We run a crop-spraying service over small rice fields and repair our own machines. We want an agricultural spraying drone that one crew can carry on a pick-up and fly from the edge of a field.

1. Volume: 200 a year. Price: 5,500 euros each without battery packs. One-off tooling: 20,000 euros at most.
2. Payload: 10 litres of liquid, 10 kg.
3. Spray: at least 2.8 l/min, over a swath of at least 3 m from 2 m above the crop.
4. Power: our packs and chargers. A pack is 22.2 V, 16 Ah, 193 × 77 × 66 mm and 1.95 kg, with a female QS8 anti-spark connector. The aircraft runs on two, at 44.4 V.
5. Endurance: 0.18 h of hover with a full tank, on four fifths of the charge, at 3.2 kW.
6. Take-off mass: 30 kg at most.
7. Transport: stows on a floor space of 800 × 800 mm, under 700 mm high, without tools.
8. Landing: takes 3 g with a full tank when only two corners touch. Nothing but the landing gear may come within 50 mm of level ground.
9. Crop contact: spray outlets may brush the crop, with 10 N sideways at the tip.
10. Environment: outdoors and wet, with rain, drifting spray, farm chemicals and daily rinsing.
11. Repair: propulsion, landing gear and liquid tank must each be replaceable at our base with hand tools. The tank must come off without opening the body.
12. Safety: one person must be able to cut all flight power from outside the closed body. The tank must drain from below without tools.
13. Maker: we expect a small machinery firm with machining, sheet-metal, welding, printing and electronics benches. It will have outside suppliers for castings, mouldings, extrusions, composites, rubber, coatings and circuit boards.

# The design

**What has to be lifted, and for how long**

I start with mass. My dry estimate, packs included, is 16 kg, so take-off is 26 kg, or 255 N. Two packs hold 44.4 V × 16 Ah = 710 Wh. Four fifths of that at 3.2 kW gives 0.178 h, so the power figure is tight and it sets the rotor size.

With four rotors each carries 64 N. A 762 mm propeller sweeps 0.456 m², so the ideal power is 64 N × 7.6 m/s = 490 W. With a rotor efficiency of about 0.76 and a drive efficiency of 0.8, four take 3.2 kW. A 26 inch propeller needs 15% more and falls far short. Six rotors might survive a motor failure, but they add two drives and two arms to buy, fold and repair. I take four, so losing one brings the aircraft down. Before delivery the flight controller is set to stop the other three within 0.5 s of that, and to keep every flight below 5 m and 5 m/s, inside a fence drawn for each field. A fall from 5 m takes 1 s, so the aircraft lands within 5 m/s × 1.5 s = 7.5 m of where the motor failed. The fence is set back 15 m from crew and bystanders, which leaves as much again for position error and a sideways kick from the three rotors. To spray right up to the near edge, the crew must stand 15 m behind it. The brief has them at the edge, so the buyer must be asked whether the fields leave that room. The half second is to be tested.

Hover needs about 2.2 N m at 2,800 rpm. The bought 100 rpm/V motor is rated at 3 N m, with 5 N m at peak. At 4,000 rpm thrust rises with speed squared to about 130 N, at 4.5 N m. Peak torque draws 5 / 0.0955 = 52 A, or about 55 A with losses, within the 80 A controller. The lower of the motor's two 6901 bearings takes these 130 N, against a static rating of about 1.46 kN.

The motors stand 700 mm from the centre and 990 mm apart. That leaves 228 mm between discs and about 90 mm between a disc and the canopy, which stands taller than the rotors.

**Getting it onto an 800 mm square**

Fixed arms are out: even with folded blades the motor mounts span 990 + 88 = 1,078 mm. Arms that drop at a joint 310 mm out are too long: the motor hangs 390 mm below an axis 425 mm up, so its 44 mm radius goes under the skids. So the arms swing flat, all the same way round, through 132°. The blades lie back along them, and the plan becomes about 714 × 675 mm.

Each hinge has two 6061 halves and a 6 mm stainless pin, 26 mm beside the tube's axis. A threaded sleeve draws its cone over half-cones on both pieces and presses their flat faces together. It opens by hand: 20 mm at 2 mm pitch is ten turns, after a thumb screw is loosened. Two disc springs under the pin's nut give an estimated 4.5 N m of friction, so an unlocked arm stays where it is put.

Full thrust bends the arm by 130 N × 0.558 m = 73 N m at the outer clamp. The 40 × 1.5 mm 6061 tube sees 43 MPa there, and perhaps three times that beside its locating hole, against a yield near 240 MPa. Fatigue at that hole has still to be calculated. Outboard of the hinge I use a 30 × 1.5 mm carbon tube. At the socket's mouth it sees 41 N m and 45 MPa. It is bonded and riveted into the hinge, with an outer ply of glass to keep carbon off aluminium.

**A frame the price allows**

Eight milled clamps hold the arms between two 2 mm plates, 60 mm apart. Carbon plates would save about 0.45 kg. The mass limit doesn't need that and the price argues against it, so both are laser-cut 6061. Four folded channels tie the plates together and carry load from the clamps to two cross beams.

The landing gear is two bent loops of 20 × 1.5 mm 6061 tube. At 3 g on two corners each takes 26 × 9.81 × 3 / 2 = 383 N. The contact point can lie 79 mm from the upright, which gives 30 N m and 81 MPa. If both loaded corners are on one cross beam, it carries 383 N × 143.5 mm = 55 N m, or about 73 MPa at its lightening holes. Both are well under yield, about 240 MPa for the legs and at least 160 MPa for the 5052 beams.

**Liquid below, packs above**

Packs outside on the tank would sit in the wet, so they lie side by side on a tray above the frame, under a tall canopy. The tank hangs below on two small tubes. Four screws, reached from underneath, release it once a hose and three plugs are off.

At 200 a year, injection moulds for tank and covers would exceed the tooling budget. The tank is therefore rotationally moulded in HDPE, which asks for an even 3 mm wall, round corners and draft. Canopy and body shell are vacuum-formed from ASA, also with draft. The belly's full-width part is about 350 cm² over 210 mm, or 7.3 litres. The tapered ends and the tail bring the total to about 12 litres, of which about 11 lie below the filler.

A boom would widen the spray but would have to fold too. I hang one nozzle under each motor instead. Four 110-02 tips pass about 0.79 l/min each at 3 bar, 3.2 l/min in all, from a 5 l/min pump. Liquid runs from the sump through pump and flow meter to tees, then along the outside of the arms. Each acetal stem hangs on a rubber buffer that yields to the crop.

**Pieces and processes**

Flat and folded metal is laser-cut, which needs no tooling. Clamps, motor mounts and propeller hubs are milled. Hinge halves are turned, then milled. Stems, filler neck and cap are turned. Motors, controllers, blades, pump, nozzles, latches and connectors are bought.

**Power and leads**

Hover takes 3,200 / 44.4 = 72 A. The series link between the packs runs through an arming key under the belly, and pulling it cuts all power. The flight supply has no fuse, because one that opened would stop all four rotors. Pump and electronics have their own fuses. Two power leads and one signal lead run inside each arm, with two loose turns as slack for the fold. Controllers sit in the motor mounts, so the three motor leads stay short.

**Assembly and service**

The frame is closed first. Legs, tank, distribution board, arms and shell follow, and all come off without opening it. The board lifts out through the upper plate. Last come tray, electronics, packs, propellers, canopy and key. A leg loop comes off with two bolts. An arm's power plug lies under the battery tray, so changing a whole arm means lifting the tray first. Motor leads are soldered to their controller, so I would swap the two as a set, with the leads that run back through the arm to the board.

**Check against the brief**

The model doesn't yet include the larger propellers required before release: it still has the 762 mm ones.

- Volume, price and tooling: not costed. Aluminium plates, laser cutting, vacuum forming and rotational moulding serve them, but a priced parts list and tool quotes are needed before release.
- Payload: met by calculation, with about 11 litres of room for 10.
- Flow: 3.2 l/min calculated; hose losses to be tested. Swath: to be tested in the downwash.
- Packs and voltage: met, two in series at 44.4 V.
- Endurance and power: missed narrowly, with 0.178 h at 3.2 kW. The drawn parts may bring the dry mass near 17 kg, and then hover falls to about 0.17 h. Larger propellers must win this back before release; their size has to be worked out at 27 kg, and they take room from the canopy and the folded blades. To be tested.
- Take-off mass: met, 26 kg estimated and 27 kg at the worst.
- Stowing: met, 714 × 675 mm and 633 mm high, by hand.
- Landing: to be tested. Legs and beams hold in bending by calculation, but a contact 45 mm along the skid also twists the open beams. The tank's roof is the other weak spot: an estimated 4 MPa at rest becomes 12 MPa at 3 g. The beams' stress in twist must be worked out first, and then a drop test is needed.
- Ground clearance: not shown with a full tank. As drawn it is about 57 mm under the flow meter's lead and under the drain cock's open lever, or 53 mm with the skids' 4 mm of foam pressed flat. The lever pivots 76 mm up. At its bought length of 36.5 mm it would hang to about 40 mm, so it is cut to 19 mm, which leaves 76 - 19 = 57 mm but takes about twice the pull. The sag of the full tank and the legs has to be calculated; if it exceeds the 3 mm to spare, the legs must be longer.
- Crop contact: 10 N puts about 24 MPa into the stem tube's thread neck, where acetal yields near 65 MPa; the buffer is to be tested.
- Wet use and rinsing: foam and seals close the body except for small holes in its floor and the unsealed joint at the shell's foot, and the controllers are potted. The motor windings are enamelled but open. To be tested.
- Repair: met, with the arm and motor limits above.
- Isolation: met by the key. Draining: met by the cock, though the flat belly floor holds some liquid until the aircraft is tilted.
- The tank has no baffles, so sloshing is left to the flight controller and must be tested.
- Maker: met except for the legs. Cutting, folding, turning, milling and soldering suit its benches, and tank, covers, anodising and bare boards come from outside. The legs' 45 mm bends stretch the tube's outer side by 10 / 45 = 22%, about twice what 6061-T6 bears, so they must be bent in a softer temper and then hardened to T6. A supplier for this has still to be found.

design.py (build123d, millimetres) builds the pieces and their assembly, and ends with product, the parts list, where each made piece names the folder of its shop programs. Its other words: bodies: what moves as one, the first standing still; joins: how the copies of a body hold; joints: a tree, each at 0 in the pose drawn; stops: copies that meet at the end of a range; followers: pushed along until they touch; cables: drawn only; order: each copy with the way it comes from, and how far; show: about six seconds of the product at work; carries: the load of its use; yearly: how many are made in a year; spec: the ratings, loads, sizes and flows of such a product; drives: what moves each axis; tools: tool points with their payload; balances: it walks, flies, swims or balances. Part 1 of 4:

FILE: design.py
"""Agricultural spraying quadcopter, 10 litres. The nose points to -x."""

import functools
import math

from build123d import *


# Layout
MOTOR_R = 700  # from the centre to each rotor
ARM_Z = 425
ARM_ANGLES = (45, 135, 225, 315)
ROTOR_ANGLES = (-57, 65, 42, -29)
VALVE_ANGLES = (22, 150, 292, 202)  # where each nozzle's drip valve comes to lie
CLEAR = {2.5: 2.9, 3: 3.4, 4: 4.5, 5: 5.5, 6: 6.6}  # clearance holes
PITCH = {3: 0.5, 4: 0.7, 5: 0.8, 6: 1}  # metric coarse
WASHERS = {2.5: (6, 2.7, 0.5), 3: (7, 3.2, 0.5), 6: (12, 6.4, 1.6)}  # ISO 7089
CLINCH_D, CLINCH_H, CLINCH_HOLE, CLINCH_SHANK = 7.9, 2, 5.4, 0.9  # self-clinching nut M4
LEAD_IN = 0.5

# Centre frame
PLATE_T = 2
SHEET_T, SHEET_R = 1.5, 2  # bent pieces: thickness and inner radius
CLAMP_W, CLAMP_T, CLAMP_BELOW, CLAMP_ABOVE = 58, 8, 32, 28
CLAMP_RS = (84, 142)
CLAMP_SCREW_Y, CLAMP_TAP, CLAMP_CORNER, CLAMP_PLAY = 24.5, 12, 1.5, 0.2
CLAMP_ARCH, CLAMP_ARCH_R, CLAMP_ARCH_Y = (14, 7), 6.5, 12
SLIT_Z, SLIT_W, PINCH_TAP = 12, 3, 8
PIN_HOLE = 4.1  # for the M4 screws that clock the tubes, and so keep each rotor's axis upright
FLOOR_Z = ARM_Z - CLAMP_BELOW  # top of the lower plate
BELLY_Z = FLOOR_Z - PLATE_T
CEILING_Z = ARM_Z + CLAMP_ABOVE
DECK_Z = CEILING_Z + PLATE_T
DECK_CORNERS = ((212, 68), (136, 90), (88, 126), (70, 126), (52, 104))  # a quarter of the upper plate
DECK_PLAY, DECK_WINDOW_R = 2, 4  # the board lifts out through the upper plate
BAY_WINDOW_X, BAY_WINDOW = -151, (70, 70)  # cable window under the avionics
TAIL_WINDOW_X, TAIL_WINDOW = 114, (56, 68)  # over the battery's harness
ARM_WINDOW = (38, 44)  # lightening window over each arm
WEB_FROM, WEB_TO, WEB_Y, WEB_FLANGE = 101, 211, 52, 17  # four channels between the plates carry the load from the arms' clamps to the cross beams
WEB_SCREW_XS, WEB_SCREW_Y, WEB_WINDOW_XS, WEB_WINDOW_D = (116, 186, 204), 61.5, (131, 173), 30
STANDOFF_H = 10
EAR_W, EAR_Y, EAR_R = 44, 160, 8

# Body shell and canopy: sides on one radius, square ends; all other outlines are set in from the canopy's rim
BODY_L, BODY_W, SIDE_R, CORNER_R = 472, 292, 700, 32
SHELL_T, SHELL_TOP_Z, SHELL_DRAFT = 1.5, 478, 3
SHELL_INSET, SHELL_FLANGE, SHELL_OPENING = 1.5, -10, 18
SHELL_SCREW_INSET, SHELL_SCREW_X, SHELL_SCREW_Y = -4.5, 55, 45
SEAL_SLOT, SEAL_SQUEEZE, SEAL_BORE = 46, 0.9, 39  # the shell lifts off the arms, and foam closes its slots
SEAL_R, SEAL_T = 184, 20  # two layers meet at this distance from the centre
GASKET_W, GASKET_H, GASKET_HOLLOW, GASKET_SQUEEZE, GASKET_INSET = 6, 5, 3, 1.4, 13.5  # hollow D-profile, about 60 N a metre at this squeeze
CANOPY_T, RIM_Z, CANOPY_TOP_Z, RIM_DRAFT = 1.5, 453, 622, 3
LEDGE_Z = SHELL_TOP_Z + GASKET_H - GASKET_SQUEEZE + CANOPY_T
LEDGE_R, ROOF_R = 4, 12
HOOD_FOOT = (-217, 217, 131, 26)  # front, rear, half width, chamfer at the front corners
HOOD_ROOF = (-68, 178, 74, 18)
HOOD_CORNER_R = 18
RECESS_Z, RECESS_X, RECESS_W, RECESS_DRAFT, RECESS_LIP_R = 530, 189, 100, 4, 3
VENT_X, VENT_Z, VENT_HOLE = 124, 588, 12
LATCH_X, LATCH_Z, LATCH_OPEN, BAIL_OPEN = 92, 431, 130, 200  # toggle latch 40 x 15; its sizes count from the lever's pivot, x up the wall and z out of it
LATCH_T, LEVER_W, LEVER_TAIL, LEVER_Z, LEVER_R, LATCH_PIN = 0.8, 9.4, -25, 5, 3.8, 2
LATCH_BASE, LATCH_HOLES, LATCH_HOLE = -21, (-6.5, -17), 2.7
BAIL_D, BAIL_W, BAIL_FROM, BAIL_TO, BAIL_Z = 1.8, 15, -4, 15, 3.6  # the bail pulls 1.4 inside the lever's pivot, past centre
KEEPER_W, KEEPER_FROM, KEEPER_TO, KEEPER_T, KEEPER_PLAY, KEEPER_RAMP, TAB_T = 15, 8.5, 64, 6, 0.5, 16, 2.5
HOOK_W, HOOK_LIP, HOOK_TOP, KEEPER_SCREWS, KEEPER_PILOT = 7, 1.2, 6.4, (29, 40), 2.3

# Arms
INNER_D, OUTER_D, TUBE_WALL = 40, 30, 1.5
INNER_FROM, SEAT_D, SEAT_L, SEAT_EDGE = 76, 37.5, 25, 0.3  # the tube's outer end is bored for the hinge
BUNG_R, BUNG_SQUEEZE, BUNG_SLIT, TUBE_DRAIN_R, TUBE_DRAIN_D = 90, 1, 0.5, 215, 4  # foam closes the tube round its leads; what gets in at the hinge drains outside the shell
POWER_D, MAIN_D, PHASE_D, SIGNAL_D, COAX_D = 5, 6.5, 3.5, 3, 2  # 10 AWG, 8 AWG, 12 AWG, multi-core signal leads and aerial leads
PUMP_LEAD_D = 5  # two cores
POWER_AT, SIGNAL_AT = (3.6, 7), (0, -3)  # across and up, inside an arm
HINGE_R, PIN_Y, PIN_D, FOLD = 310, 26, 6, 132
HINGE_BORE, TONGUE_BORE, MOUTH_R = 28, 32.5, 2  # the leads slide over both mouths when the arm is folded
LUG_R, LUG_W, LUG_FILLET, KNUCKLE_W, KNUCKLE_PLAY, SLOT_Y = 6.5, 30, 6.5, 16, 0.4, 19
PIN_HEAD_D, PIN_PLAY, PIN_FLATS, PIN_FLATS_H, PIN_THREAD_FROM, PIN_END = 9, 0.03, 7, 4, -18, -30
DISC_D, DISC_BORE, DISC_T, DISC_FREE, DISC_FITTED = 14, 6.4, 1.5, 2, 1.8  # two DIN 6796 discs pull the pin's head on the knuckle with 3.4 kN: no end play, and 4.5 N m of friction
SPIGOT_D, SPIGOT_FROM, COLLAR_FROM, ROOT_LUG_FROM, LEAF_LUG_TO = 37.4, -42, -18, -14, 14
SPIGOT_SCREW_X, SPIGOT_SCREW_ANGLES = -29, (0, 120, 240)
SPLIT_GAP, LUG_FOOT_Y = 0.5, 23
CONE_FROM, TONGUE_TO, CONE_TO, CONE_ANGLE = 15, 35, 37, 4
THREAD_D, THREAD_PITCH, THREAD_FROM, THREAD_TO, NECK_D = 36, 2, 41, 64, 33
LEAF_END, SOCKET_FROM, SOCKET_D, SOCKET_EDGE = 74, 40, 30.1, 0.4
RIVET_X, RIVET_D, RIVET_HOLE, RIVET_SINK, RIVET_HEAD, RIVET_BULB = 69, 3.2, 3.3, 6.8, 6, 4.6  # two flush rivets clock the outer tube and back up its glue
RIVET_CONE, RIVET_RIM = 120, 0.15  # the countersunk head of ISO 15984; the sleeve's tail turns over it
HEEL_LEVERS, HEEL_R = (10, 5), 2  # the heel's flat lands on the slot's floor when the arm is folded
SLEEVE_D, SLEEVE_FROM, SLEEVE_BORE, SLEEVE_TAIL, SLEEVE_TAIL_D, SLEEVE_TRAVEL = 43, 16, 37, 66, THREAD_D - THREAD_PITCH, 20
SLEEVE_THREAD_FROM, SLEEVE_THREAD_TO, LOCK_X, LOCK_L = 41, 62, 70, 8
TAKE_UP = 60  # degrees past the cones' first touch, in which the sleeve draws the hinge's faces together
STOP_CORD = 3.5  # the ring that keeps the sleeve on its thread
INNER_L = HINGE_R + COLLAR_FROM - INNER_FROM
INNER_TIE_R, OUTER_TIE_R, TIE_W, TIE_T, TIE_TAIL = 268, 565, 3.6, 1, 55

# Motor mounts
POD_D, POD_WALL, MOUNT_H, MOUNT_FLOOR, CAP_H, CAP_FLOOR = 88, 2, 20, 2.5, 18, 3
NECK_X, NECK_W, SADDLE_W, SADDLE_X, LUG_H = -71, 50, 31, -28, 8
TUBE_END_X, WIRE_WAY_D, CLAMP_GAP, CLAMP_GAP_X = -31, 25, 1, -18
NECK_SCREWS = [(x, y) for x in (-64, -50) for y in (-20, 20)]
POD_SCREWS, POD_BOSS_R, POD_FILLET, POD_TAP = ((34, -16), (34, 16)), 5, 4.5, 9
POD_KEY_X, MOTOR_PILOT_H, MOTOR_PILOT_BORE, MOTOR_PILOT_PLAY = -57, 1.5, 18, 0.1  # a screw through the saddle enters the tube, and a ring centres the motor
PHASE_X, PHASE_HOLE, PHASE_RING = 30, 12, 4.2  # hole for the motor's leads, and the circle on which they pass it
POD_DRAIN_X, DRAIN_D = 32, 3
OUTER_L = MOTOR_R + TUBE_END_X - HINGE_R - SOCKET_FROM
ESC_SIZE = (35, 76, 20)  # across the pod

# Motors, 8120 outrunners
MOTOR_H, MOTOR_PCD, MOTOR_FOOT, TOWER_D, TOWER_H = 42, 64, 6, 30, 34
STATOR_D, STATOR_Z, STACK_H, SLOTS, AIR_GAP, MAGNETS = 81, 11, 20, 36, 0.3, 40
SHAFT_D, BEARING_D, BEARING_W, BEARING_ZS = 12, 24, 6, (3, 28)  # 6901
PROP_PCD, PILOT_D = 26, 10

# Propellers, 30 x 9 inch
PROP_D, PROP_PITCH, PIVOT_X, CONING = 762, 229, 36, 2
HUB_T, HUB_W, HUB_BOSS_D, HUB_FILLET, HUB_CAP_T = 7, 24, 36, 8, 3
ROOT_D, ROOT_L, ROOT_T, WASHER_D, WASHER_T, BUSH_D = 34, 22, 8, 24, 1, 10
BLADE_PLAY, FRICTION_CORD, TOP_WASHER_BORE = 0.2, 1.5, 14  # an O-ring inside the upper washer brakes the blade
BOSS_H = ROOT_T + 2 * WASHER_T + BLADE_PLAY
BUSH_BORE, BUSH_EDGE, BUSH_SEAT, BUSH_PLAY = 6.2, 0.3, 1, 0.05
BLADE_ROWS = (  # from the pivot, chord, thickness, share of the full twist
    (14, 28, 6.5, 0), (26, 30, 6.5, 0.05), (50, 44, 6.5, 0.55), (85, 64, 6.5, 0.95), (130, 66, 6, 1), (190, 57, 5, 1), (250, 45, 3.8, 1), (310, 32, 2.6, 1), (PROP_D / 2 - PIVOT_X, 20, 1.6, 1))
BLADE_SWING = 180 - math.degrees(math.asin((HUB_BOSS_D + ROOT_D) / 2 / PIVOT_X))  # until the root meets the hub's boss

# Nozzle stems
BUFFER_D, BUFFER_H, BUFFER_PLATE, BUFFER_STUD, BUFFER_TAP, BUFFER_BUSH = 25, 20, 2, 18, 6, 9.4  # the stem's rubber root, which gives way to the crop
STEM_D, STEM_L, STEM_BORE, STEM_BORE_L, STEM_PORT_Z, STEM_FLAT, STEM_STUD_TAP = 20, 52, 7, 22, -33, 8.5, 20
G18, G14 = (9.728, 0.907), (13.157, 1.337)  # pipe threads G1/8 and G1/4: diameter and pitch
G18_CORE, STEM_TAP, STEM_SPOT_D, STEM_PORT_TAP = 8.8, 13, 12, 9
LANCE_D, LANCE_L, LANCE_STUDS, LANCE_RELIEF, LANCE_NECK, LANCE_BORE = 16, 72, (13, 10), 2, 8.4, 5
BONDED_BORE, BONDED_WEB, BONDED_D, BONDED_T, BONDED_LIP = 10.37, 12.35, 15.88, 2.03, 0.3  # bonded seal G1/8
ELBOW_H, ELBOW_REACH, ELBOW_RISE = 13, 21, 45
NOZZLE_L, NOZZLE_CAP_L, NOZZLE_VALVE_DROP, NOZZLE_TAP = 29, 16, 13, 9

# Landing gear
LEG_X, LEG_Y, SKID_Y, KNEE_Z = 195, 140, 205, 295
LEG_D, LEG_WALL, LEG_BEND_R, WRAP_D = 20, 1.5, 45, 28
BEAM_W, BEAM_H, BEAM_L, BEAM_TAPER, BEAM_T, BEAM_R = 52, 26, 324, 8, 2.5, 2.5
SOCKET_FLANGE_D, SOCKET_FLANGE_T, SOCKET_BARREL_D, SOCKET_H, SOCKET_FLOOR, SOCKET_PCD = 42, 7, 26, 46, 3, 34
LEG_BOLT_DROP, LEG_BOLT_GRIP, LEG_PLAY, SPOT_FACE_D = 32, 24, 0.15, 10
BEAM_WINDOW_D, BEAM_WINDOWS = 28, [(0, y) for y in (-92, -36, 0, 36, 92)]  # lightening holes
BEAM_Z = BELLY_Z - BEAM_T
LEG_TOP_Z = BEAM_Z - SOCKET_FLOOR

# Tank
TANK_Z, TANK_WALL, TANK_R, TANK_BLEND, TANK_DRAFT = 292, 3, 11, 4, 2
TANK_BOSS_FLANGE, TANK_BOSS_HOLE, TANK_BOSS_L, TANK_BOSS_NOTCH = (26, 4), 18, 15, (4, 2)  # closed bosses, spin-welded like filler and outlet; the notches take the drive
INSERT_D, INSERT_L, INSERT_TAP, INSERT_WAIST, INSERT_GROOVE = 12, 12, 10, 9, (4, 7)  # the blind brass insert that each boss is moulded round
BEARER_W, BEARER_H, BEARER_WALL, BEARER_R, BEARER_END, BEARER_ACCESS = 20, 10, 1.5, 0.5, 8, 11  # the tank hangs on two tubes, which are screwed to the outer clamps from below
BEARER_X = BEARER_Y = CLAMP_RS[1] * math.cos(math.radians(ARM_ANGLES[0]))
TANK_HOLE, BEARER_END_HOLE = 6, 5  # wide holes take up the scatter of the bosses' places
TANK_TOP, TANK_FLOOR, TAIL_TOP, SUMP_FLOOR = BELLY_Z - BEARER_H - TANK_BOSS_FLANGE[1] - TANK_Z, -132, 64, -164
TANK_SIDE = ((-190, -14), (-88, TANK_FLOOR), (128, TANK_FLOOR), (160, -98), (160, 66), (145, TANK_TOP), (-122, TANK_TOP), (-190, 12))
TANK_END = ((58, TANK_FLOOR), (100, -94), (100, 76), (92, TANK_TOP))  # one half
TANK_PLAN = ((-210, 30), (-124, 90), (122, 90), (180, 52))
TAIL_SIDE = ((110, -90), (362, -10), (362, TAIL_TOP), (110, TAIL_TOP))
TAIL_PLAN = ((100, 62), (356, 46))
SUMP_X, SUMP_SIZE, SUMP_SLOPE = 80, 56, 25
TANK_SCREW_Y = 63  # next to the walls, which carry the liquid
TANK_SCREWS = [(x, y) for x in (-BEARER_X, BEARER_X) for y in (-TANK_SCREW_Y, TANK_SCREW_Y)]
PUMP_PLATE_SCREWS = [(x, y) for x in (-65, 0) for y in (-40, 40)]
FILLER_X, FILLER_HOLE, FILLER_BORE, FILLER_FLANGE_D, FILLER_H = 315, 46, 40, 58, 33
FILLER_THREAD, FILLER_PITCH, FILLER_THREAD_L, FILLER_NECK_D = 52, 3, 16, 47
WELD_FLANGE_T, WELD_PLAY, STRAINER_RIM, STRAINER_SEAT = 3, 0.3, (43, 1.5), 43.4
LID_D, LID_H, LID_T, LID_RELIEF, LID_VENT, LID_SEAL_T, LID_SQUEEZE = 60, 22, 4, 6, 6, 2, 0.3
OUTLET_HOLE, OUTLET_FLANGE_D, OUTLET_D, OUTLET_L, OUTLET_BORE, OUTLET_PORT_Z, OUTLET_FLAT, OUTLET_ANGLE = 20, 38, 32, 38, 11.8, -15, 12, 215
OUTLET_TAP, OUTLET_PORT_TAP, OUTLET_PORT_L, FITTING_L, COCK_DROP = 11, 12, 14.5, 26, 14

# Pump, flow meter and hoses
PUMP_X, PUMP_DROP, PUMP_PORT_Y, PUMP_PORT_DROP = -100, 46, 62, 17  # head's centre; shaft and ports under the plate
PUMP_SCREWS = [(PUMP_X + x, y) for x in (-12, 20) for y in (-20, 20)]
PUMP_PORT_L, PUMP_LEAD_XS, PUMP_SOCKET_Y = 25, (-22, -48), -35
M12, M8 = (12, 8, 14.5, 40), (8, 6, 10, 30)  # sealed round plugs: thread, its length, grip and length
METER_X, METER_SCREW_X, METER_PORT, METER_H = -24, 9, 25, 30
PUMP_PLATE = (-122, 12, -54, 76)
PUMP_Z = TANK_Z + TANK_FLOOR - TANK_BOSS_FLANGE[1] - PLATE_T
TEE_X, TEE_Y, TEE_D, TEE_ARM, TEE_LUG, TEE_LUG_T = 158, -118, 15, 22, 10, 8
FEED_TEE_AT, TEE_TIE_X = (0, -100, 341), 18
TEE_TIE_HOLES = [(TEE_TIE_X, FEED_TEE_AT[1] + side * (TEE_D + TIE_T) / 2) for side in (-1, 1)]
HOSE_D, FEED_D, SUCTION_D = 6, 8, 12
GLAND_AT, GLAND_HOLE, GLAND_THREAD, GLAND_NUT = (-21, -120), 20.2, (20, 1.5), (26, 6)  # cable gland M20 x 1.5
GLAND_WAYS = ((2.5, 0, PUMP_LEAD_D), (-2.5, -2, SIGNAL_D), (-2.5, 2, SIGNAL_D))  # place and diameter of the pump's two leads and the flow meter's

# Electrics
BOARD_L, BOARD_W, BOARD_CUT, BOARD_T, BOARD_HOLE = 130, 100, 27, 2, 3.2
BOARD_SCREWS = [(x, y) for x in (-16, 16) for y in (-44, 44)] + [(-59, 0), (59, 0)]
BOARD_Z = FLOOR_Z + STANDOFF_H
XT60_R, XT60, XT30 = 40, (16, 8.2, 7.2, 8), (10.2, 5.2, 5, 6)  # plugs: width, thickness, pole pitch, height; the cut corners mark minus
XT30_AT = ((-52, -13), (-52, 13))  # pump, power module
TERMINALS = ((46, 12.5), (46, -12.5))  # plus, minus
TERMINAL_W, TERMINAL_H, TERMINAL_TAP, TERMINAL_PITCH, TERMINAL_HOLE = 13, 12, 10, 2.54, 1.6
LUG_PALM, LUG_T, LUG_L, LUG_TUBE, LUG_BARREL = 11, 2, 20.5, 6.8, 9  # cable lug 10 mm2, M6
XT60_HOLE, XT30_HOLE = 4.5, 1.8
QS8, QS8_PIN, QS8_WALL, QS8_BODY, QS8_SCREW, QS8_FLANGE = (30, 14, 15, 11), 8, 1.2, 12, 20, (18, 48, 3)
INLET_X, INLET_Y, INLET_RISE = 165, 26, 7  # where the packs plug into the upper plate
KEY_Y = 118  # the arming key plugs in under the belly
PACK_SIZE, PACK_X, PACK_GAP = (193, 77, 66), -12, 18
TRAY_W, TRAY_LIP, TRAY_PLAY = 196, 16, 1
TRAY_SCREWS = [(x, y) for x in (-30, 15) for y in (-92, 92)] + [(-92, 0), (76, 0)]
STRAP_W, STRAP_T, STRAP_XS, STRAP_SLOT = 20, 1, (-62, 62), (23, 3)
TRAY_Z = DECK_Z + STANDOFF_H
PAD_SIZE, PAD_T, PAD_H = (PACK_SIZE[0] - 8, PACK_SIZE[1] - 8), 3, 2.1  # foam under each pack, and its height when strapped down
AVIONICS_X, AVIONICS_SIZE = -168, (76, 132)
AVIONICS_SCREWS = [(AVIONICS_X + x, y) for x in (-32, 32) for y in (-42, 42)]
CONTROLLER_SIZE, MODULE_SIZE, MODULE_Y = (68, 46, 17), (50, 28, 13), 46
GH, GH_DEPTH, GH_LATCH, GH_GRIP = (4.2, 8, 7), 4, (1, 3), 0.04  # signal plugs, the latch that keys them, and how much narrower their sockets are
PORTS = {"arm 1": (27, 5.5), "arm 2": (27, 16.5), "arm 3": (27, -16.5), "arm 4": (27, -5.5), "pump": (14, -11), "meter": (14, 0), "lamp": (14, 11),
         "power": (-10, -11), "antenna": (-10, 0), "receiver": (-10, 11)}  # sockets in the flight controller's lid
AERIALS, AERIAL_D, AERIAL_L, AERIAL_THREAD, AERIAL_STUD, AERIAL_HOLE = ((-226.5, -70), (226.5, 70)), 9.5, 108, (6.35, 0.706), 9, 6.5  # under nose and tail, clear of packs and plates
AERIAL_NUT = (8, 2)
ANTENNA_X, ANTENNA_D, ANTENNA_TOP_Z, ANTENNA_FLANGE, ANTENNA_HOLE, ANTENNA_SEAL_D = 41, 66, 633, (84, 3), 70, 77
ANTENNA_Z = CANOPY_TOP_Z - CANOPY_T - GASKET_H + GASKET_SQUEEZE - ANTENNA_FLANGE[1]
MAST_D, MAST_STUD, MAST_TAP, MAST_NECK = 8, 9, 10, 3.8
MAST_XS = (-12, 20)  # two masts, unevenly spaced, point the compass at the nose
MAST_L = ANTENNA_Z - TRAY_Z - SHEET_T
LAMP_Z, LAMP_HOLE = 412, 10  # its lead's plug passes the hole

UP = (Align.CENTER, Align.CENTER, Align.MIN)
DOWN = (Align.CENTER, Align.CENTER, Align.MAX)


def tan(degrees):
    return math.tan(math.radians(degrees))


def polar(radius, degrees):
    return radius * math.cos(math.radians(degrees)), radius * math.sin(math.radians(degrees))


def ring_of(pcd, count=4, start=45):
    return [polar(pcd / 2, start + 360 * k / count) for k in range(count)]


def face(points, radius=0, inset=0):
    """A polygon, set in by inset, with its corners rounded."""
    with BuildSketch() as flat:
        with BuildLine():
            Polyline(*points, close=True)
        make_face()
        if inset:
            offset(amount=-inset, kind=Kind.INTERSECTION)
        if radius:
            fillet(flat.vertices(), radius)
    one = flat.sketch.face()
    return one if one.normal_at().Z > 0 else -one


def both_sides(half):
    """An outline that is symmetric about its first axis, from one half."""
    return [*half, *((a, -b) for a, b in reversed(half))]


def turned(points, axis=Axis.Z):
    """A solid of revolution from (diameter, place along the axis) corners."""
    with BuildPart() as solid:
        if axis == Axis.Z:
            revolve(Plane.XZ * face([(d / 2, z) for d, z in points]), Axis.Z)
        else:
            revolve(face([(x, d / 2) for d, x in points]), Axis.X)
    return solid.part


def tapped(d, depth):
    """What a blind tapped hole takes out, from z = 0 down: the thread, and the tap drill three pitches deeper."""
    core, deep = d - PITCH[d], depth + 3 * PITCH[d]
    return turned([(0, 0), (d, 0), (d, -depth), (core, -depth), (core, -deep), (0, -deep)])


def hull(*circles):
    """The outline that a belt would take round circles (x, y, radius), given anticlockwise; a radius of 0 is a corner."""
    spans = []
    for (x0, y0, r0), (x1, y1, r1) in zip(circles, circles[1:] + circles[:1]):
        out = math.degrees(math.atan2(y1 - y0, x1 - x0) - math.acos((r0 - r1) / math.hypot(x1 - x0, y1 - y0)))
        spans.append((Vector(x0, y0) + Vector(polar(r0, out)), Vector(x1, y1) + Vector(polar(r1, out))))
    with BuildSketch() as flat:
        with BuildLine():
            for (a, b), (c, _) in zip(spans, spans[1:] + spans[:1]):
                Line(a, b)
                if (c - b).length > 1e-6:
                    TangentArc(b, c, tangent=b - a)
        make_face()
    return flat.sketch


def side_y(x, inset=0.0):
    """Half the body's width at x."""
    return BODY_W / 2 - SIDE_R + math.sqrt((SIDE_R - inset) ** 2 - x**2)


def barrel(front, rear, half_width, side_r, corner_r, nose=0.0, middle=0.0):
    """An outline with square ends and sides bowed about x = middle; nose chamfers the front corners."""
    with BuildSketch() as flat:
        with Locations(((front + rear) / 2, 0)):
            Rectangle(rear - front, 2 * half_width + 2)
        for side in (-1, 1):
            with Locations((middle, side * (half_width - side_r))):
                Circle(side_r, mode=Mode.INTERSECT)
        if nose:
            chamfer(flat.vertices().group_by(Axis.X)[0], nose)
        fillet(flat.vertices(), corner_r)
    return flat.sketch


def body_plan(inset, z=0.0):
    return Pos(0, 0, z) * barrel(inset - BODY_L / 2, BODY_L / 2 - inset, BODY_W / 2 - inset, SIDE_R - inset, CORNER_R - inset)


def level(part, z):
    """The edges that lie at the height z."""
    return part.edges().filter_by(lambda e: abs(e.bounding_box().min.Z - z) < 0.01 and abs(e.bounding_box().max.Z - z) < 0.01)


# ---------------------------------------------------------------- canopy and body shell


@functools.cache
def canopy_form(wall=0.0, below=0.0):
    """The canopy as a solid from its rim up; with wall, the room inside it."""
    ledge, roof = LEDGE_Z - RIM_Z, CANOPY_TOP_Z - RIM_Z

    def hood_section(z):
        share = (z - ledge) / (roof - ledge)
        front, rear, half, nose = (a + (b - a) * share for a, b in zip(HOOD_FOOT, HOOD_ROOF))
        back = [wall * math.hypot(1, (b - a) / (roof - ledge)) for a, b in zip(HOOD_FOOT, HOOD_ROOF)]
        return Pos(0, 0, z) * barrel(front + back[0], rear - back[1], half - back[2], SIDE_R, HOOD_CORNER_R - wall, nose, (front + rear) / 2)

    with BuildPart() as hood:
        loft([hood_section(ledge - wall - 1), hood_section(roof - wall)], ruled=True)
        fillet(level(hood.part, roof - wall), ROOF_R - wall)
        with BuildSketch(Plane.XY.offset(RECESS_Z - RIM_Z - wall)):  # the recess in the tail
            with Locations((RECESS_X - wall + 40, 0)):
                RectangleRounded(80, RECESS_W + 2 * wall, 8 + wall)
        recess = extrude(amount=roof, taper=-RECESS_DRAFT, mode=Mode.PRIVATE)
        add(recess.fillet(3 + wall, level(recess, RECESS_Z - RIM_Z - wall)), mode=Mode.SUBTRACT)
        fillet([edge for one in hood.faces() for lip in one.inner_wires() for edge in lip.edges()], RECESS_LIP_R - wall)
    with BuildPart() as form:
        loft([body_plan(wall - below * tan(RIM_DRAFT), -below), body_plan(wall + (ledge - wall) * tan(RIM_DRAFT), ledge - wall)], ruled=True)
        fillet(level(form.part, ledge - wall), LEDGE_R - wall)
        add(hood.part)
    return form.part


@functools.cache
def vent_place():
    """Where the vent sits on the canopy's side, its z pointing out."""
    line = Axis((VENT_X, -BODY_W, VENT_Z - RIM_Z), (0, 1, 0))
    at, normal = min(canopy_form().find_intersection_points(line), key=lambda hit: hit[0].Y)
    return Location(Plane(at, z_dir=normal))


def make_canopy():
    with BuildPart() as canopy:
        add(canopy_form())
        add(canopy_form(CANOPY_T, 1), mode=Mode.SUBTRACT)
        with Locations((ANTENNA_X, 0, CANOPY_TOP_Z - RIM_Z)):
            Cylinder(ANTENNA_HOLE / 2, 10, mode=Mode.SUBTRACT)
        with Locations(vent_place()):
            Cylinder(VENT_HOLE / 2, 10, mode=Mode.SUBTRACT)
        with Locations(*[Pos(0, 0, -RIM_Z) * at for at in KEEPER_SEATS]):
            Cylinder(CLEAR[3] / 2, 8, mode=Mode.SUBTRACT)
    return canopy.part


def shell_inset(z):
    return SHELL_INSET + (z - FLOOR_Z) * tan(SHELL_DRAFT)


@functools.cache
def shell_form(wall=0.0, below=0.0):
    """The body shell as a solid above the lower plate; with wall, the room inside it."""
    top = SHELL_TOP_Z - FLOOR_Z - wall
    with BuildPart() as form:
        loft([body_plan(shell_inset(FLOOR_Z - below) + wall, -below), body_plan(shell_inset(FLOOR_Z + top) + wall, top)], ruled=True)
        fillet(level(form.part, top), LEDGE_R - wall)
    return form.part


SHELL_SCREWS = [(x, side * side_y(x, SHELL_SCREW_INSET)) for x in (-SHELL_SCREW_X, SHELL_SCREW_X) for side in (-1, 1)] + [
    (end * (BODY_L / 2 - SHELL_SCREW_INSET), y) for end in (-1, 1) for y in (-SHELL_SCREW_Y, SHELL_SCREW_Y)]
LEG_TOPS = [(x, y) for y in (-LEG_Y, LEG_Y) for x in (-LEG_X, LEG_X)]


def wall_place(x, side):
    """A place on the shell's side at the latches' height: z points out of the wall and x up along it."""
    y = side_y(x, shell_inset(LATCH_Z))
    out = Vector(x, side * (y - BODY_W / 2 + SIDE_R), 0).normalized()
    return Location(Plane((x, side * y, LATCH_Z), x_dir=Vector(0, 0, 1) - out * tan(SHELL_DRAFT), z_dir=out + Vector(0, 0, tan(SHELL_DRAFT))))


LATCHES = [wall_place(x, side) for side in (-1, 1) for x in (-LATCH_X, LATCH_X)]
LATCH_SEATS = [latch * Pos(x, 0, 0) for latch in LATCHES for x in LATCH_HOLES]
SKIRT_GAP = (shell_inset(RIM_Z) - CANOPY_T) * math.cos(math.radians(SHELL_DRAFT))  # from the shell's wall to the canopy's skirt
KEEPER_SEATS = [latch * Pos(x, 0, SKIRT_GAP + CANOPY_T) for latch in LATCHES for x in KEEPER_SCREWS]
LAMP = Location(Plane((BODY_L / 2 - shell_inset(LAMP_Z), 0, LAMP_Z), x_dir=(0, 1, 0), z_dir=(1, 0, tan(SHELL_DRAFT))))


def arch(width, below):
    with BuildSketch() as flat:
        Circle(width / 2)
        Rectangle(width, below, align=(Align.CENTER, Align.MAX))
    return flat.sketch


def make_arm_seal():
    with BuildPart() as seal:
        extrude(arch(SEAL_SLOT + 2 * SEAL_SQUEEZE, CLAMP_BELOW), SEAL_T)
        Hole(SEAL_BORE / 2)
    return seal.part


def make_body_shell():
    with BuildPart() as shell:
        add(shell_form())
        extrude(body_plan(SHELL_FLANGE), SHELL_T)
        fillet(min(Wire.combine(level(shell.part, SHELL_T)), key=lambda ring: ring.length).edges(), 1)
        add(shell_form(SHELL_T, 1), mode=Mode.SUBTRACT)
        extrude(body_plan(SHELL_OPENING, SHELL_TOP_Z - FLOOR_Z), 5, both=True, mode=Mode.SUBTRACT)
        with BuildSketch():  # the flange is trimmed away over the legs' screws
            with Locations(*LEG_TOPS):
                Circle(SOCKET_FLANGE_D / 2)
            with Locations(*SHELL_SCREWS):
                Circle(CLEAR[3] / 2)
        extrude(amount=SHELL_T, mode=Mode.SUBTRACT)
        for angle in ARM_ANGLES:
            across = Plane((*polar(SEAL_R, angle), CLAMP_BELOW), x_dir=(*polar(1, angle + 90), 0), z_dir=(*polar(1, angle), 0))
            extrude(across * arch(SEAL_SLOT, CLAMP_BELOW + 1), 2 * SEAL_T, both=True, mode=Mode.SUBTRACT)
        with Locations(*[Pos(0, 0, -FLOOR_Z) * at for at in LATCH_SEATS]):
            Cylinder(CLEAR[2.5] / 2, 8, mode=Mode.SUBTRACT)
        with Locations(Pos(0, 0, -FLOOR_Z) * LAMP):
            Cylinder(LAMP_HOLE / 2, 8, mode=Mode.SUBTRACT)
    return shell.part


# ---------------------------------------------------------------- tank


def drafted(half_plan, draft, z=0.0):
    """Planes through the sides of a plan at the height z, leaning in by draft as they rise, and set in by the corner radius."""
    corners = [Vector(x, y, z) for x, y in both_sides(half_plan)]
    outs = [Vector(0, 0, 1).cross(b - a).normalized() + Vector(0, 0, tan(draft)) for a, b in zip(corners, corners[1:] + corners[:1])]
    return [Plane(at, z_dir=out).offset(-TANK_R) for at, out in zip(corners, outs)]


@functools.cache
def tank_cores():
    """Belly, tail and sump, each smaller all round by the corner radius."""
    with BuildPart() as belly:
        extrude(Plane.XZ * face(TANK_SIDE, inset=TANK_R), 150, both=True)
        extrude(Plane.YZ * face([*TANK_END, *((-y, z) for y, z in reversed(TANK_END))], inset=TANK_R), 250, both=True, mode=Mode.INTERSECT)
        for side in drafted(TANK_PLAN, TANK_DRAFT) + drafted(TANK_PLAN, -TANK_DRAFT):
            split(bisect_by=side, keep=Keep.BOTTOM)
    with BuildPart() as tail:
        extrude(Plane.XZ * face(TAIL_SIDE, inset=TANK_R), 150, both=True)
        for side in drafted(TAIL_PLAN, TANK_DRAFT) + drafted(TAIL_PLAN, -TANK_DRAFT):
            split(bisect_by=side, keep=Keep.BOTTOM)
    with BuildPart() as sump:
        with Locations((SUMP_X, 0, SUMP_FLOOR + TANK_R)):
            Box(200, 200, TANK_FLOOR - SUMP_FLOOR, align=UP)
        for side in drafted([(SUMP_X + end * SUMP_SIZE / 2, SUMP_SIZE / 2) for end in (-1, 1)], -SUMP_SLOPE, SUMP_FLOOR):
            split(bisect_by=side, keep=Keep.BOTTOM)
    return belly.part, tail.part, sump.part


@functools.cache
def tank_form(wall=0.0):
    """The tank as a solid; with wall, the room inside it."""
    belly, *lobes = [offset(core, TANK_R - wall, kind=Kind.ARC) for core in tank_cores()]
    with BuildPart() as form:
        add(belly)
        add(lobes)
        fillet(form.edges(Select.NEW), TANK_BLEND + wall)
    return form.part


TANK_BOSS_SEATS = [Pos(x, y, TANK_TOP) for x, y in TANK_SCREWS] + [Location((x, y, TANK_FLOOR), (180, 0, 0)) for x, y in PUMP_PLATE_SCREWS]


def make_tank():
    outside, inside = tank_form(), tank_form(TANK_WALL)
    with BuildPart() as tank:
        add(outside)
        add(inside, mode=Mode.SUBTRACT)
        with Locations(*TANK_BOSS_SEATS):
            Cylinder(TANK_BOSS_HOLE / 2, 12, mode=Mode.SUBTRACT)
        with Locations((FILLER_X, 0, TAIL_TOP)):
            Cylinder(FILLER_HOLE / 2, 12, mode=Mode.SUBTRACT)
        with Locations((SUMP_X, 0, SUMP_FLOOR)):
            Cylinder(OUTLET_HOLE / 2, 12, mode=Mode.SUBTRACT)
    return tank.part


def make_tank_bearer():
    """Each screw's head lies inside the tube, behind an access hole in the other wall."""
    with BuildPart() as bearer:
        with BuildSketch(Plane.XZ):
            RectangleRounded(BEARER_W, BEARER_H, BEARER_R)
            Rectangle(BEARER_W - 2 * BEARER_WALL, BEARER_H - 2 * BEARER_WALL, mode=Mode.SUBTRACT)
        extrude(amount=BEARER_Y + BEARER_END, both=True)
        for y, hole, open_side in ((TANK_SCREW_Y, TANK_HOLE, UP), (BEARER_Y, BEARER_END_HOLE, DOWN)):
            with Locations((0, -y), (0, y)):
                Hole(hole / 2)
                Cylinder(BEARER_ACCESS / 2, BEARER_H, align=open_side, mode=Mode.SUBTRACT)
    return bearer.part


# ---------------------------------------------------------------- landing gear


def leg_corners(top):
    """The centre line of a leg loop, from one end at the height top to the other."""
    half = [(LEG_X, LEG_Y, top), (LEG_X, LEG_Y, KNEE_Z), (LEG_X, SKID_Y, WRAP_D / 2)]
    return [*((-x, y, z) for x, y, z in half), *reversed(half)]


def leg_tube(top, outer, inner):
    with BuildPart() as tube:
        with BuildLine() as path:
            FilletPolyline(*leg_corners(top), radius=LEG_BEND_R)
        with BuildSketch(Plane(leg_corners(top)[0])):
            Circle(outer / 2)
            Circle(inner / 2, mode=Mode.SUBTRACT)
        sweep(path=path.wire())
    return tube.part


def make_leg():
    with BuildPart() as leg:
        add(leg_tube(LEG_TOP_Z, LEG_D, LEG_D - 2 * LEG_WALL))
        with Locations(*[Location((x, LEG_Y, BEAM_Z - LEG_BOLT_DROP), (0, 90, 0)) for x in (-LEG_X, LEG_X)]):
            Cylinder(CLEAR[4] / 2, 2 * LEG_D, mode=Mode.SUBTRACT)
    return leg.part


def make_leg_wrap():
    return leg_tube(BEAM_Z - SOCKET_H - 1, WRAP_D, LEG_D)


# ---------------------------------------------------------------- blades


def aerofoil(x, chord, thick, twist):
    """A cambered section at x from the pivot, its leading edge toward +y, set at the angle of the propeller's pitch."""
    angle = twist * math.degrees(math.atan(PROP_PITCH / (2 * math.pi * (x + PIVOT_X))))
    stations = (1, 0.8, 0.55, 0.3, 0.12, 0.03)
    half = lambda s: 5 * thick * (0.2969 * s**0.5 - 0.126 * s - 0.3516 * s**2 + 0.2843 * s**3 - 0.1015 * s**4) + 0.25 * s
    camber = lambda s: 0.14 * twist * chord * s * (1 - s)
    nose = chord * (0.5 - 0.15 * twist)
    points = [(nose - s * chord, camber(s) + half(s)) for s in stations] + [(nose, 0)] + [(nose - s * chord, camber(s) - half(s)) for s in reversed(stations)]
    with BuildSketch() as flat:
        with BuildLine():
            Spline(*points)
            Line(points[-1], points[0])
        make_face()
    rise = max(0, x - BLADE_ROWS[2][0]) * tan(CONING)
    return Plane.YZ.offset(x) * Pos(0, rise) * Rot(0, 0, angle) * flat.sketch


@functools.cache
def make_blade_ccw():
    with BuildPart() as blade:
        loft([aerofoil(*row) for row in BLADE_ROWS])
        with BuildSketch() as root:
            Rectangle(ROOT_L, ROOT_D, align=(Align.MIN, Align.CENTER))
            fillet(root.vertices().group_by(Axis.X)[-1], 6)
            Circle(ROOT_D / 2)
            Circle(BUSH_D / 2 + 0.05, mode=Mode.SUBTRACT)
        extrude(amount=ROOT_T / 2, both=True)
    return blade.part


def make_blade_cw():
    with BuildPart() as blade:
        add(make_blade_ccw())
        mirror(about=Plane.XZ, mode=Mode.REPLACE)
    return blade.part


def hub_outline():
    with BuildSketch() as flat:
        SlotCenterToCenter(2 * PIVOT_X, HUB_W)
        Circle(HUB_BOSS_D / 2)
        fillet(flat.vertices().filter_by(lambda v: abs(v.X) < HUB_BOSS_D / 2 - 1), HUB_FILLET)
    return flat.sketch


def make_propeller_hub():
    with BuildPart() as hub:
        extrude(hub_outline(), HUB_T)
        Cylinder(HUB_BOSS_D / 2, HUB_T + BOSS_H, align=UP)
        add(turned([(0, 0), (PILOT_D + 2 * LEAD_IN, 0), (PILOT_D, LEAD_IN), (PILOT_D, HUB_T + BOSS_H), (0, HUB_T + BOSS_H)]), mode=Mode.SUBTRACT)
        with Locations(*ring_of(PROP_PCD)):
            Hole(CLEAR[4] / 2)
        with Locations((-PIVOT_X, 0), (PIVOT_X, 0)):
            Hole(6 / 2)  # M6
        with Locations((-PIVOT_X, 0, HUB_T), (PIVOT_X, 0, HUB_T)):
            Cylinder(BUSH_D / 2, BUSH_SEAT, align=DOWN, mode=Mode.SUBTRACT)
    return hub.part


def make_hub_cap():
    with BuildPart() as cap:
        extrude(hub_outline(), HUB_CAP_T)
        Hole(PILOT_D / 2)
        with Locations(*ring_of(PROP_PCD)):
            Hole(CLEAR[4] / 2)
        with Locations((-PIVOT_X, 0), (PIVOT_X, 0)):
            Hole(CLEAR[6] / 2)
    return cap.part


def make_blade_bush():
    d, e, foot = BUSH_D - BUSH_PLAY, BUSH_EDGE, -BUSH_SEAT
    return turned([(BUSH_BORE, foot), (d - 2 * e, foot), (d, foot + e), (d, BOSS_H - e), (d - 2 * e, BOSS_H), (BUSH_BORE, BOSS_H)])


# ---------------------------------------------------------------- centre frame

ARMS = [Rot(0, 0, angle) * Pos(0, 0, ARM_Z) for angle in ARM_ANGLES]
CLAMPS = [arm * Pos(r, 0, 0) for arm in ARMS for r in CLAMP_RS]
WEB_SCREWS = [(end * x, side * WEB_SCREW_Y) for end in (-1, 1) for side in (-1, 1) for x in WEB_SCREW_XS]
BEARER_SCREWS = [(x, y) for x in (-BEARER_X, BEARER_X) for y in (-BEARER_Y, BEARER_Y)]
SOCKET_SCREWS = [(x + u, y + v) for x, y in LEG_TOPS for u, v in ring_of(SOCKET_PCD)]
TEE_SCREWS = [(end * (TEE_X - TEE_LUG), TEE_Y + TEE_LUG) for end in (-1, 1)]
INLET_SCREWS = [(INLET_X, y + v) for y in (-INLET_Y, INLET_Y) for v in (-QS8_SCREW, QS8_SCREW)]
KEY_SCREWS = [(x, KEY_Y) for x in (-QS8_SCREW, QS8_SCREW)]
FLOOR_DRAINS = [(x, y) for x in (-140, 140) for y in (-42, 42)]


def clamp_holes(*across):
    return [tuple((clamp * Pos(0, y, 0)).position)[:2] for clamp in CLAMPS for y in across]


def make_lower_plate():
    with BuildPart() as plate:
        with BuildSketch() as flat:
            add(body_plan(SHELL_FLANGE))
            with Locations((-LEG_X, 0), (LEG_X, 0)):
                RectangleRounded(EAR_W, 2 * EAR_Y, EAR_R)
            roots = flat.vertices().filter_by(lambda v: abs(abs(abs(v.X) - LEG_X) - EAR_W / 2) < 0.01 and abs(v.Y) < LEG_Y)
            fillet(roots, EAR_R)
            with Locations((0, KEY_Y)):
                RectangleRounded(QS8[0] + 1, QS8[1] + 1, 1.5, mode=Mode.SUBTRACT)
            for d, spots in ((CLEAR[4], clamp_holes(-CLAMP_SCREW_Y, CLAMP_SCREW_Y) + WEB_SCREWS + BEARER_SCREWS + SOCKET_SCREWS + TEE_TIE_HOLES),
                             (CLEAR[3], BOARD_SCREWS + SHELL_SCREWS + TEE_SCREWS + KEY_SCREWS + FLOOR_DRAINS), (GLAND_HOLE, [GLAND_AT]), (AERIAL_HOLE, AERIALS)):
                with Locations(*spots):
                    Circle(d / 2, mode=Mode.SUBTRACT)
        extrude(amount=PLATE_T)
    return plate.part


def make_upper_plate():
    quarter = [*DECK_CORNERS, *((-x, y) for x, y in reversed(DECK_CORNERS))]
    with BuildPart() as plate:
        with BuildSketch():
            add(face(both_sides(quarter), radius=6))
            add(face(BOARD_OUTLINE, DECK_WINDOW_R, -DECK_PLAY), mode=Mode.SUBTRACT)
            with Locations((BAY_WINDOW_X, 0)):
                RectangleRounded(*BAY_WINDOW, 8, mode=Mode.SUBTRACT)
            with Locations((TAIL_WINDOW_X, 0)):
                RectangleRounded(*TAIL_WINDOW, 8, mode=Mode.SUBTRACT)
            with PolarLocations(sum(CLAMP_RS) / 2, len(ARMS), ARM_ANGLES[0]):
                RectangleRounded(*ARM_WINDOW, 8, mode=Mode.SUBTRACT)
            with Locations((INLET_X, -INLET_Y), (INLET_X, INLET_Y)):
                RectangleRounded(QS8[1] + 1, QS8[0] + 1, 1.5, mode=Mode.SUBTRACT)
            for d, spots in ((CLEAR[4], clamp_holes(-CLAMP_SCREW_Y, 0, CLAMP_SCREW_Y) + WEB_SCREWS), (CLEAR[3], TRAY_SCREWS + AVIONICS_SCREWS + INLET_SCREWS)):
                with Locations(*spots):
                    Circle(d / 2, mode=Mode.SUBTRACT)
        extrude(amount=PLATE_T)
    return plate.part


def clamp_outline():
    with BuildSketch() as flat:
        with Locations((0, (CLAMP_ABOVE - CLAMP_BELOW) / 2)):
            RectangleRounded(CLAMP_W, CLAMP_ABOVE + CLAMP_BELOW, CLAMP_CORNER)
        with Locations((-CLAMP_ARCH_Y, -CLAMP_BELOW), (CLAMP_ARCH_Y, -CLAMP_BELOW)):
            RectangleRounded(CLAMP_ARCH[0], 2 * CLAMP_ARCH[1], CLAMP_ARCH_R, mode=Mode.SUBTRACT)
    return flat.sketch


def make_arm_clamp():
    """A slit ring on three feet; the tube runs along x. The middle screw on top enters the tube and clocks it; the middle foot takes a tank bearer's screw."""
    t, d = CLAMP_T / 2, INNER_D + CLAMP_PLAY
    with BuildPart() as clamp:
        with BuildSketch(Plane.YZ):
            add(clamp_outline())
            with Locations((0, SLIT_Z)):
                Rectangle(CLAMP_W, SLIT_W, align=(Align.MIN, Align.CENTER), mode=Mode.SUBTRACT)
        extrude(amount=t, both=True)
        add(turned([(0, -t), (d + 2 * LEAD_IN, -t), (d, LEAD_IN - t), (d, t - LEAD_IN), (d + 2 * LEAD_IN, t), (0, t)], Axis.X), mode=Mode.SUBTRACT)
        with Locations(Pos(0, -CLAMP_SCREW_Y, CLAMP_ABOVE), *[Location((0, y, -CLAMP_BELOW), (180, 0, 0)) for y in (-CLAMP_SCREW_Y, CLAMP_SCREW_Y)]):
            add(tapped(4, CLAMP_TAP), mode=Mode.SUBTRACT)
        Hole(4 / 2)  # M4
        with Locations((0, CLAMP_SCREW_Y, CLAMP_ABOVE)):
            Cylinder(CLEAR[4] / 2, CLAMP_ABOVE - SLIT_Z, align=DOWN, mode=Mode.SUBTRACT)
        with Locations((0, CLAMP_SCREW_Y, SLIT_Z - SLIT_W / 2)):
            add(tapped(4, PINCH_TAP), mode=Mode.SUBTRACT)
    return clamp.part


def channel(width, height, plane, thick=SHEET_T, radius=SHEET_R):
    """A U of bent sheet, its web's outside on the plane's first axis and its legs rising."""
    with BuildSketch() as flat:
        RectangleRounded(width, 3 * height, radius + thick, align=(Align.CENTER, Align.MIN))
        with Locations((0, thick)):
            RectangleRounded(width - 2 * thick, 3 * height, radius, align=(Align.CENTER, Align.MIN), mode=Mode.SUBTRACT)
        Rectangle(width, height, align=(Align.CENTER, Align.MIN), mode=Mode.INTERSECT)
    return plane * flat.sketch


def make_frame_web():
    """Drawn lying on its back; y counts from the aircraft's centre."""
    with BuildPart() as web:
        extrude(channel(CEILING_Z - FLOOR_Z, WEB_FLANGE, Plane.XZ.offset(-WEB_TO)), WEB_TO - WEB_FROM)
        with Locations(*[(0, y) for y in WEB_WINDOW_XS]):
            Hole(WEB_WINDOW_D / 2)
        with Locations(*[Location((0, y, WEB_SCREW_Y - WEB_Y), (0, 90, 0)) for y in WEB_SCREW_XS]):
            Hole(CLINCH_HOLE / 2)
    return web.part

BEAM_HOLES = [(u, y + v) for y in (-LEG_Y, LEG_Y) for u, v in ring_of(SOCKET_PCD)] + [(x - LEG_X, y) for x, y in WEB_SCREWS if x > LEG_X - BEAM_W / 2]


def make_cross_beam():
    """Drawn web down; it is fitted the other way up."""
    with BuildPart() as beam:
        extrude(channel(BEAM_W, BEAM_H, Plane.XZ, BEAM_T, BEAM_R), BEAM_L / 2, both=True)
        for end in (-1, 1):
            y = end * BEAM_L / 2
            extrude(Plane.YZ * face([(y, BEAM_H - BEAM_TAPER), (y, BEAM_H), (y - end * BEAM_TAPER, BEAM_H)]), BEAM_W, both=True, mode=Mode.SUBTRACT)
        with Locations(*BEAM_HOLES):
            Hole(CLEAR[4] / 2)
        with Locations(*BEAM_WINDOWS):
            Hole(BEAM_WINDOW_D / 2)
    return beam.part


def make_leg_socket():
    bore = LEG_D + LEG_PLAY
    with BuildPart() as socket:
        add(turned([(DRAIN_D * 2, 0), (SOCKET_FLANGE_D - 2 * LEAD_IN, 0), (SOCKET_FLANGE_D, -LEAD_IN), (SOCKET_FLANGE_D, -SOCKET_FLANGE_T), (SOCKET_BARREL_D, -SOCKET_FLANGE_T),
                    (SOCKET_BARREL_D, LEAD_IN - SOCKET_H), (SOCKET_BARREL_D - 2 * LEAD_IN, -SOCKET_H), (bore + 2 * LEAD_IN, -SOCKET_H), (bore, LEAD_IN - SOCKET_H),
                    (bore, -SOCKET_FLOOR), (DRAIN_D * 2, -SOCKET_FLOOR)]))
        with Locations(*ring_of(SOCKET_PCD)):
            Hole(4 / 2)  # M4
        with Locations(Location((0, 0, -LEG_BOLT_DROP), (0, 90, 0))):
            Hole(CLEAR[4] / 2)
        with Locations(*[Location((end * LEG_BOLT_GRIP / 2, 0, -LEG_BOLT_DROP), (0, end * 90, 0)) for end in (-1, 1)]):
            Cylinder(SPOT_FACE_D / 2, 5, align=UP, mode=Mode.SUBTRACT)
    return socket.part


def make_latch_keeper():
    """Screwed to the canopy's skirt. Its foot hangs close to the shell and centres the canopy; its head is the tab by which the canopy is lifted."""
    skirt, rim, floor, hook = SKIRT_GAP + CANOPY_T, RIM_Z - LATCH_Z - 0.5, BAIL_Z - BAIL_D / 2 - 0.1, BAIL_TO - BAIL_D
    back, head, over = skirt + KEEPER_T, KEEPER_SCREWS[-1] + 5, BAIL_Z + BAIL_D / 2 + 0.1
    with BuildPart() as keeper:
        side = [(KEEPER_FROM, 3 * KEEPER_PLAY), (KEEPER_FROM + 3, KEEPER_PLAY), (rim, KEEPER_PLAY), (rim, skirt), (KEEPER_TO, skirt), (KEEPER_TO, skirt + TAB_T), (head + 6, skirt + TAB_T),
                (head, back), (KEEPER_RAMP + back - floor, back), (KEEPER_RAMP, floor), (KEEPER_FROM, floor)]
        extrude(Plane.XZ * face(side), KEEPER_W / 2, both=True)
        fillet(keeper.edges().filter_by(Axis.Z).group_by(Axis.X)[-1], 4)
        post = [(KEEPER_FROM, floor), (hook, floor), (hook, over), (hook + HOOK_LIP, over), (hook + HOOK_LIP, HOOK_TOP), (KEEPER_FROM + 2, HOOK_TOP), (KEEPER_FROM, over)]
        extrude(Plane.XZ * face(post), HOOK_W / 2, both=True)
        with Locations(*[(x, 0) for x in KEEPER_SCREWS]):
            Hole(KEEPER_PILOT / 2)
    return keeper.part


# ---------------------------------------------------------------- arms


def cone_d(x):
    """The locking cone, which both halves of the hinge share."""
    return INNER_D - 2 * (x - CONE_FROM) * tan(CONE_ANGLE)


def tube(outer, inner, length):
    return turned([(inner, 0), (outer, 0), (outer, length), (inner, length)], Axis.X)


def make_inner_tube():
    """The slot in its inner end runs onto the inner clamp's middle screw, which stops and clocks it."""
    slot_end, hole = (r - INNER_FROM for r in CLAMP_RS)
    with BuildPart() as arm:
        bore, seat = INNER_D - 2 * TUBE_WALL, INNER_L - SEAT_L
        add(turned([(bore, 0), (INNER_D - 2 * LEAD_IN, 0), (INNER_D, LEAD_IN), (INNER_D, INNER_L), (SEAT_D + 2 * SEAT_EDGE, INNER_L), (SEAT_D, INNER_L - SEAT_EDGE), (SEAT_D, seat), (bore, seat - 1)], Axis.X))
        extrude(key_slot(slot_end), INNER_D, mode=Mode.SUBTRACT)
        with Locations((hole, 0, 0)):
            Cylinder(PIN_HOLE / 2, INNER_D, align=UP, mode=Mode.SUBTRACT)
        for angle in SPIGOT_SCREW_ANGLES:
            with Locations(Location((HINGE_R + SPIGOT_SCREW_X - INNER_FROM, 0, 0), (angle, 0, 0))):
                Cylinder((CLEAR[4] if angle else PIN_HOLE) / 2, INNER_D, align=UP, mode=Mode.SUBTRACT)
        with Locations((TUBE_DRAIN_R - INNER_FROM, 0, 0)):
            Cylinder(TUBE_DRAIN_D / 2, INNER_D, align=DOWN, mode=Mode.SUBTRACT)
    return arm.part


def key_slot(end):
    with BuildSketch() as flat:
        SlotCenterToCenter(2 * end, PIN_HOLE)
        add(face(both_sides([(-1, PIN_HOLE / 2 + 1), (2, PIN_HOLE / 2)])))
    return flat.sketch


ARM_WAYS = ((-POWER_AT[0], POWER_AT[1], POWER_D), (*POWER_AT, POWER_D), (*SIGNAL_AT, SIGNAL_D))


def make_tube_bung():
    """Each lead is laid in through a slit, which the tube squeezes shut."""
    across = INNER_D - 2 * TUBE_WALL + 2 * BUNG_SQUEEZE
    with BuildPart() as bung:
        with BuildSketch():
            Circle(across / 2)
            for x, y, d in ARM_WAYS:
                with Locations(Location((x, y), math.degrees(math.atan2(y, x)))):
                    Circle(d / 2, mode=Mode.SUBTRACT)
                    Rectangle(across, BUNG_SLIT, align=(Align.MIN, Align.CENTER), mode=Mode.SUBTRACT)
        extrude(amount=SEAL_T)
    return bung.part


def bell_mouth(x, way):
    """What rounds the mouth at x of the hinge's bore, which runs that way along the arm."""
    with BuildSketch() as flat:
        with Locations((x + way * MOUTH_R / 2, 0)):
            Rectangle(MOUTH_R, HINGE_BORE / 2 + MOUTH_R, align=(Align.CENTER, Align.MIN))
        with Locations((x + way * MOUTH_R, HINGE_BORE / 2 + MOUTH_R)):
            Circle(MOUTH_R, mode=Mode.SUBTRACT)
    with BuildPart() as mouth:
        revolve(flat.sketch, Axis.X)
    return mouth.part


def lead_in(d):
    """What chamfers the mouth, at z = 0, of a hole that goes down."""
    return turned([(0, 0), (d + 2 * LEAD_IN, 0), (d, -LEAD_IN), (0, -LEAD_IN)])


def lug_section(width):
    """The hinge's barrel with its lug, seen along the arm."""
    with BuildSketch() as flat:
        Circle(INNER_D / 2)
        Rectangle(2 * PIN_Y, width, align=(Align.MIN, Align.CENTER))
        fillet(flat.vertices().filter_by(lambda v: 0 < v.X < INNER_D / 2), LUG_FILLET)
        Circle(HINGE_BORE / 2, mode=Mode.SUBTRACT)
    return flat.sketch


def ear_plan():
    return hull((ROOT_LUG_FROM, -INNER_D, 0), (LUG_R, -INNER_D, 0), (0, PIN_Y, LUG_R), (ROOT_LUG_FROM, LUG_FOOT_Y, 0))


def knuckle_plan():
    heel = [Vector(-lever, SLOT_Y - PIN_Y + HEEL_R).rotate(Axis.Z, -FOLD) for lever in HEEL_LEVERS]
    return hull((LEAF_LUG_TO, PIN_Y - LUG_R, 0), (LEAF_LUG_TO, LUG_FOOT_Y, 0), *((end.X, PIN_Y + end.Y, HEEL_R) for end in heel), (0, PIN_Y, LUG_R))


def make_hinge_root():
    with BuildPart() as lug:
        extrude(Plane.YZ.offset(ROOT_LUG_FROM) * lug_section(LUG_W), LUG_R - ROOT_LUG_FROM)
        extrude(ear_plan(), INNER_D, both=True, mode=Mode.INTERSECT)
    with BuildPart() as root:
        add(turned([(HINGE_BORE, SPIGOT_FROM), (SPIGOT_D - 2 * LEAD_IN, SPIGOT_FROM), (SPIGOT_D, SPIGOT_FROM + LEAD_IN), (SPIGOT_D, COLLAR_FROM), (INNER_D, COLLAR_FROM),
                    (INNER_D, CONE_FROM), (cone_d(TONGUE_TO), TONGUE_TO), (TONGUE_BORE, TONGUE_TO), (TONGUE_BORE, LUG_R), (HINGE_BORE, LUG_R)], Axis.X))
        add(lug.part)
        add(bell_mouth(LUG_R, -1), mode=Mode.SUBTRACT)
        with Locations((LUG_R, 0, 0)):  # half of the tongue is left
            Box(INNER_D, INNER_D, 2 * INNER_D, align=(Align.MIN, Align.MIN, Align.CENTER), mode=Mode.SUBTRACT)
        with Locations((0, SLOT_Y, -KNUCKLE_W / 2)):  # the knuckle lies on the lower ear, and the pin's head slides in the upper one
            Box(2 * INNER_D, INNER_D, KNUCKLE_W + KNUCKLE_PLAY, align=(Align.CENTER, Align.MIN, Align.MIN), mode=Mode.SUBTRACT)
        with Locations((0, PIN_Y, LUG_W / 2)):
            CounterBoreHole(PIN_D / 2, PIN_HEAD_D / 2, LUG_W / 2)
            add(lead_in(PIN_HEAD_D), mode=Mode.SUBTRACT)
        with Locations(*[Location((SPIGOT_SCREW_X, 0, 0), (angle, 0, 0)) for angle in SPIGOT_SCREW_ANGLES]):
            Cylinder(4 / 2, INNER_D, align=UP, mode=Mode.SUBTRACT)  # M4
    return root.part


def make_hinge_leaf():
    start, edge = LUG_R + SPLIT_GAP, (THREAD_D - NECK_D) / 2
    with BuildPart() as lug:
        extrude(Plane.YZ.offset(start) * lug_section(KNUCKLE_W), LEAF_LUG_TO - start)
        with Locations((0, LUG_FOOT_Y, 0)):
            Box(INNER_D, INNER_D, INNER_D, align=(Align.CENTER, Align.MIN, Align.CENTER), mode=Mode.SUBTRACT)
        extrude(knuckle_plan(), KNUCKLE_W / 2, both=True)
    with BuildPart() as leaf:
        add(turned([(HINGE_BORE, start), (INNER_D, start), (INNER_D, CONE_FROM), (cone_d(CONE_TO), CONE_TO), (NECK_D, CONE_TO), (NECK_D, THREAD_FROM), (THREAD_D, THREAD_FROM),
                    (THREAD_D, THREAD_TO - edge), (NECK_D, THREAD_TO), (NECK_D, LEAF_END), (SOCKET_D + 2 * SOCKET_EDGE, LEAF_END), (SOCKET_D, LEAF_END - SOCKET_EDGE),
                    (SOCKET_D, SOCKET_FROM), (HINGE_BORE, SOCKET_FROM)], Axis.X))
        add(lug.part)
        add(bell_mouth(start, 1), mode=Mode.SUBTRACT)
        with Locations((TONGUE_TO + SPLIT_GAP, 0, 0)):  # room for the root's tongue
            Box(INNER_D, INNER_D, 2 * INNER_D, align=(Align.MAX, Align.MAX, Align.CENTER), mode=Mode.SUBTRACT)
        with Locations((0, PIN_Y, KNUCKLE_W / 2)):
            Hole(PIN_D / 2)
        with Locations(*RIVETS):
            CounterSinkHole(RIVET_HOLE / 2, RIVET_SINK / 2, NECK_D / 2, RIVET_CONE)
    return leaf.part


RIVETS = [Rot(angle, 0, 0) * Pos(RIVET_X, 0, NECK_D / 2) for angle in (-90, 90)]
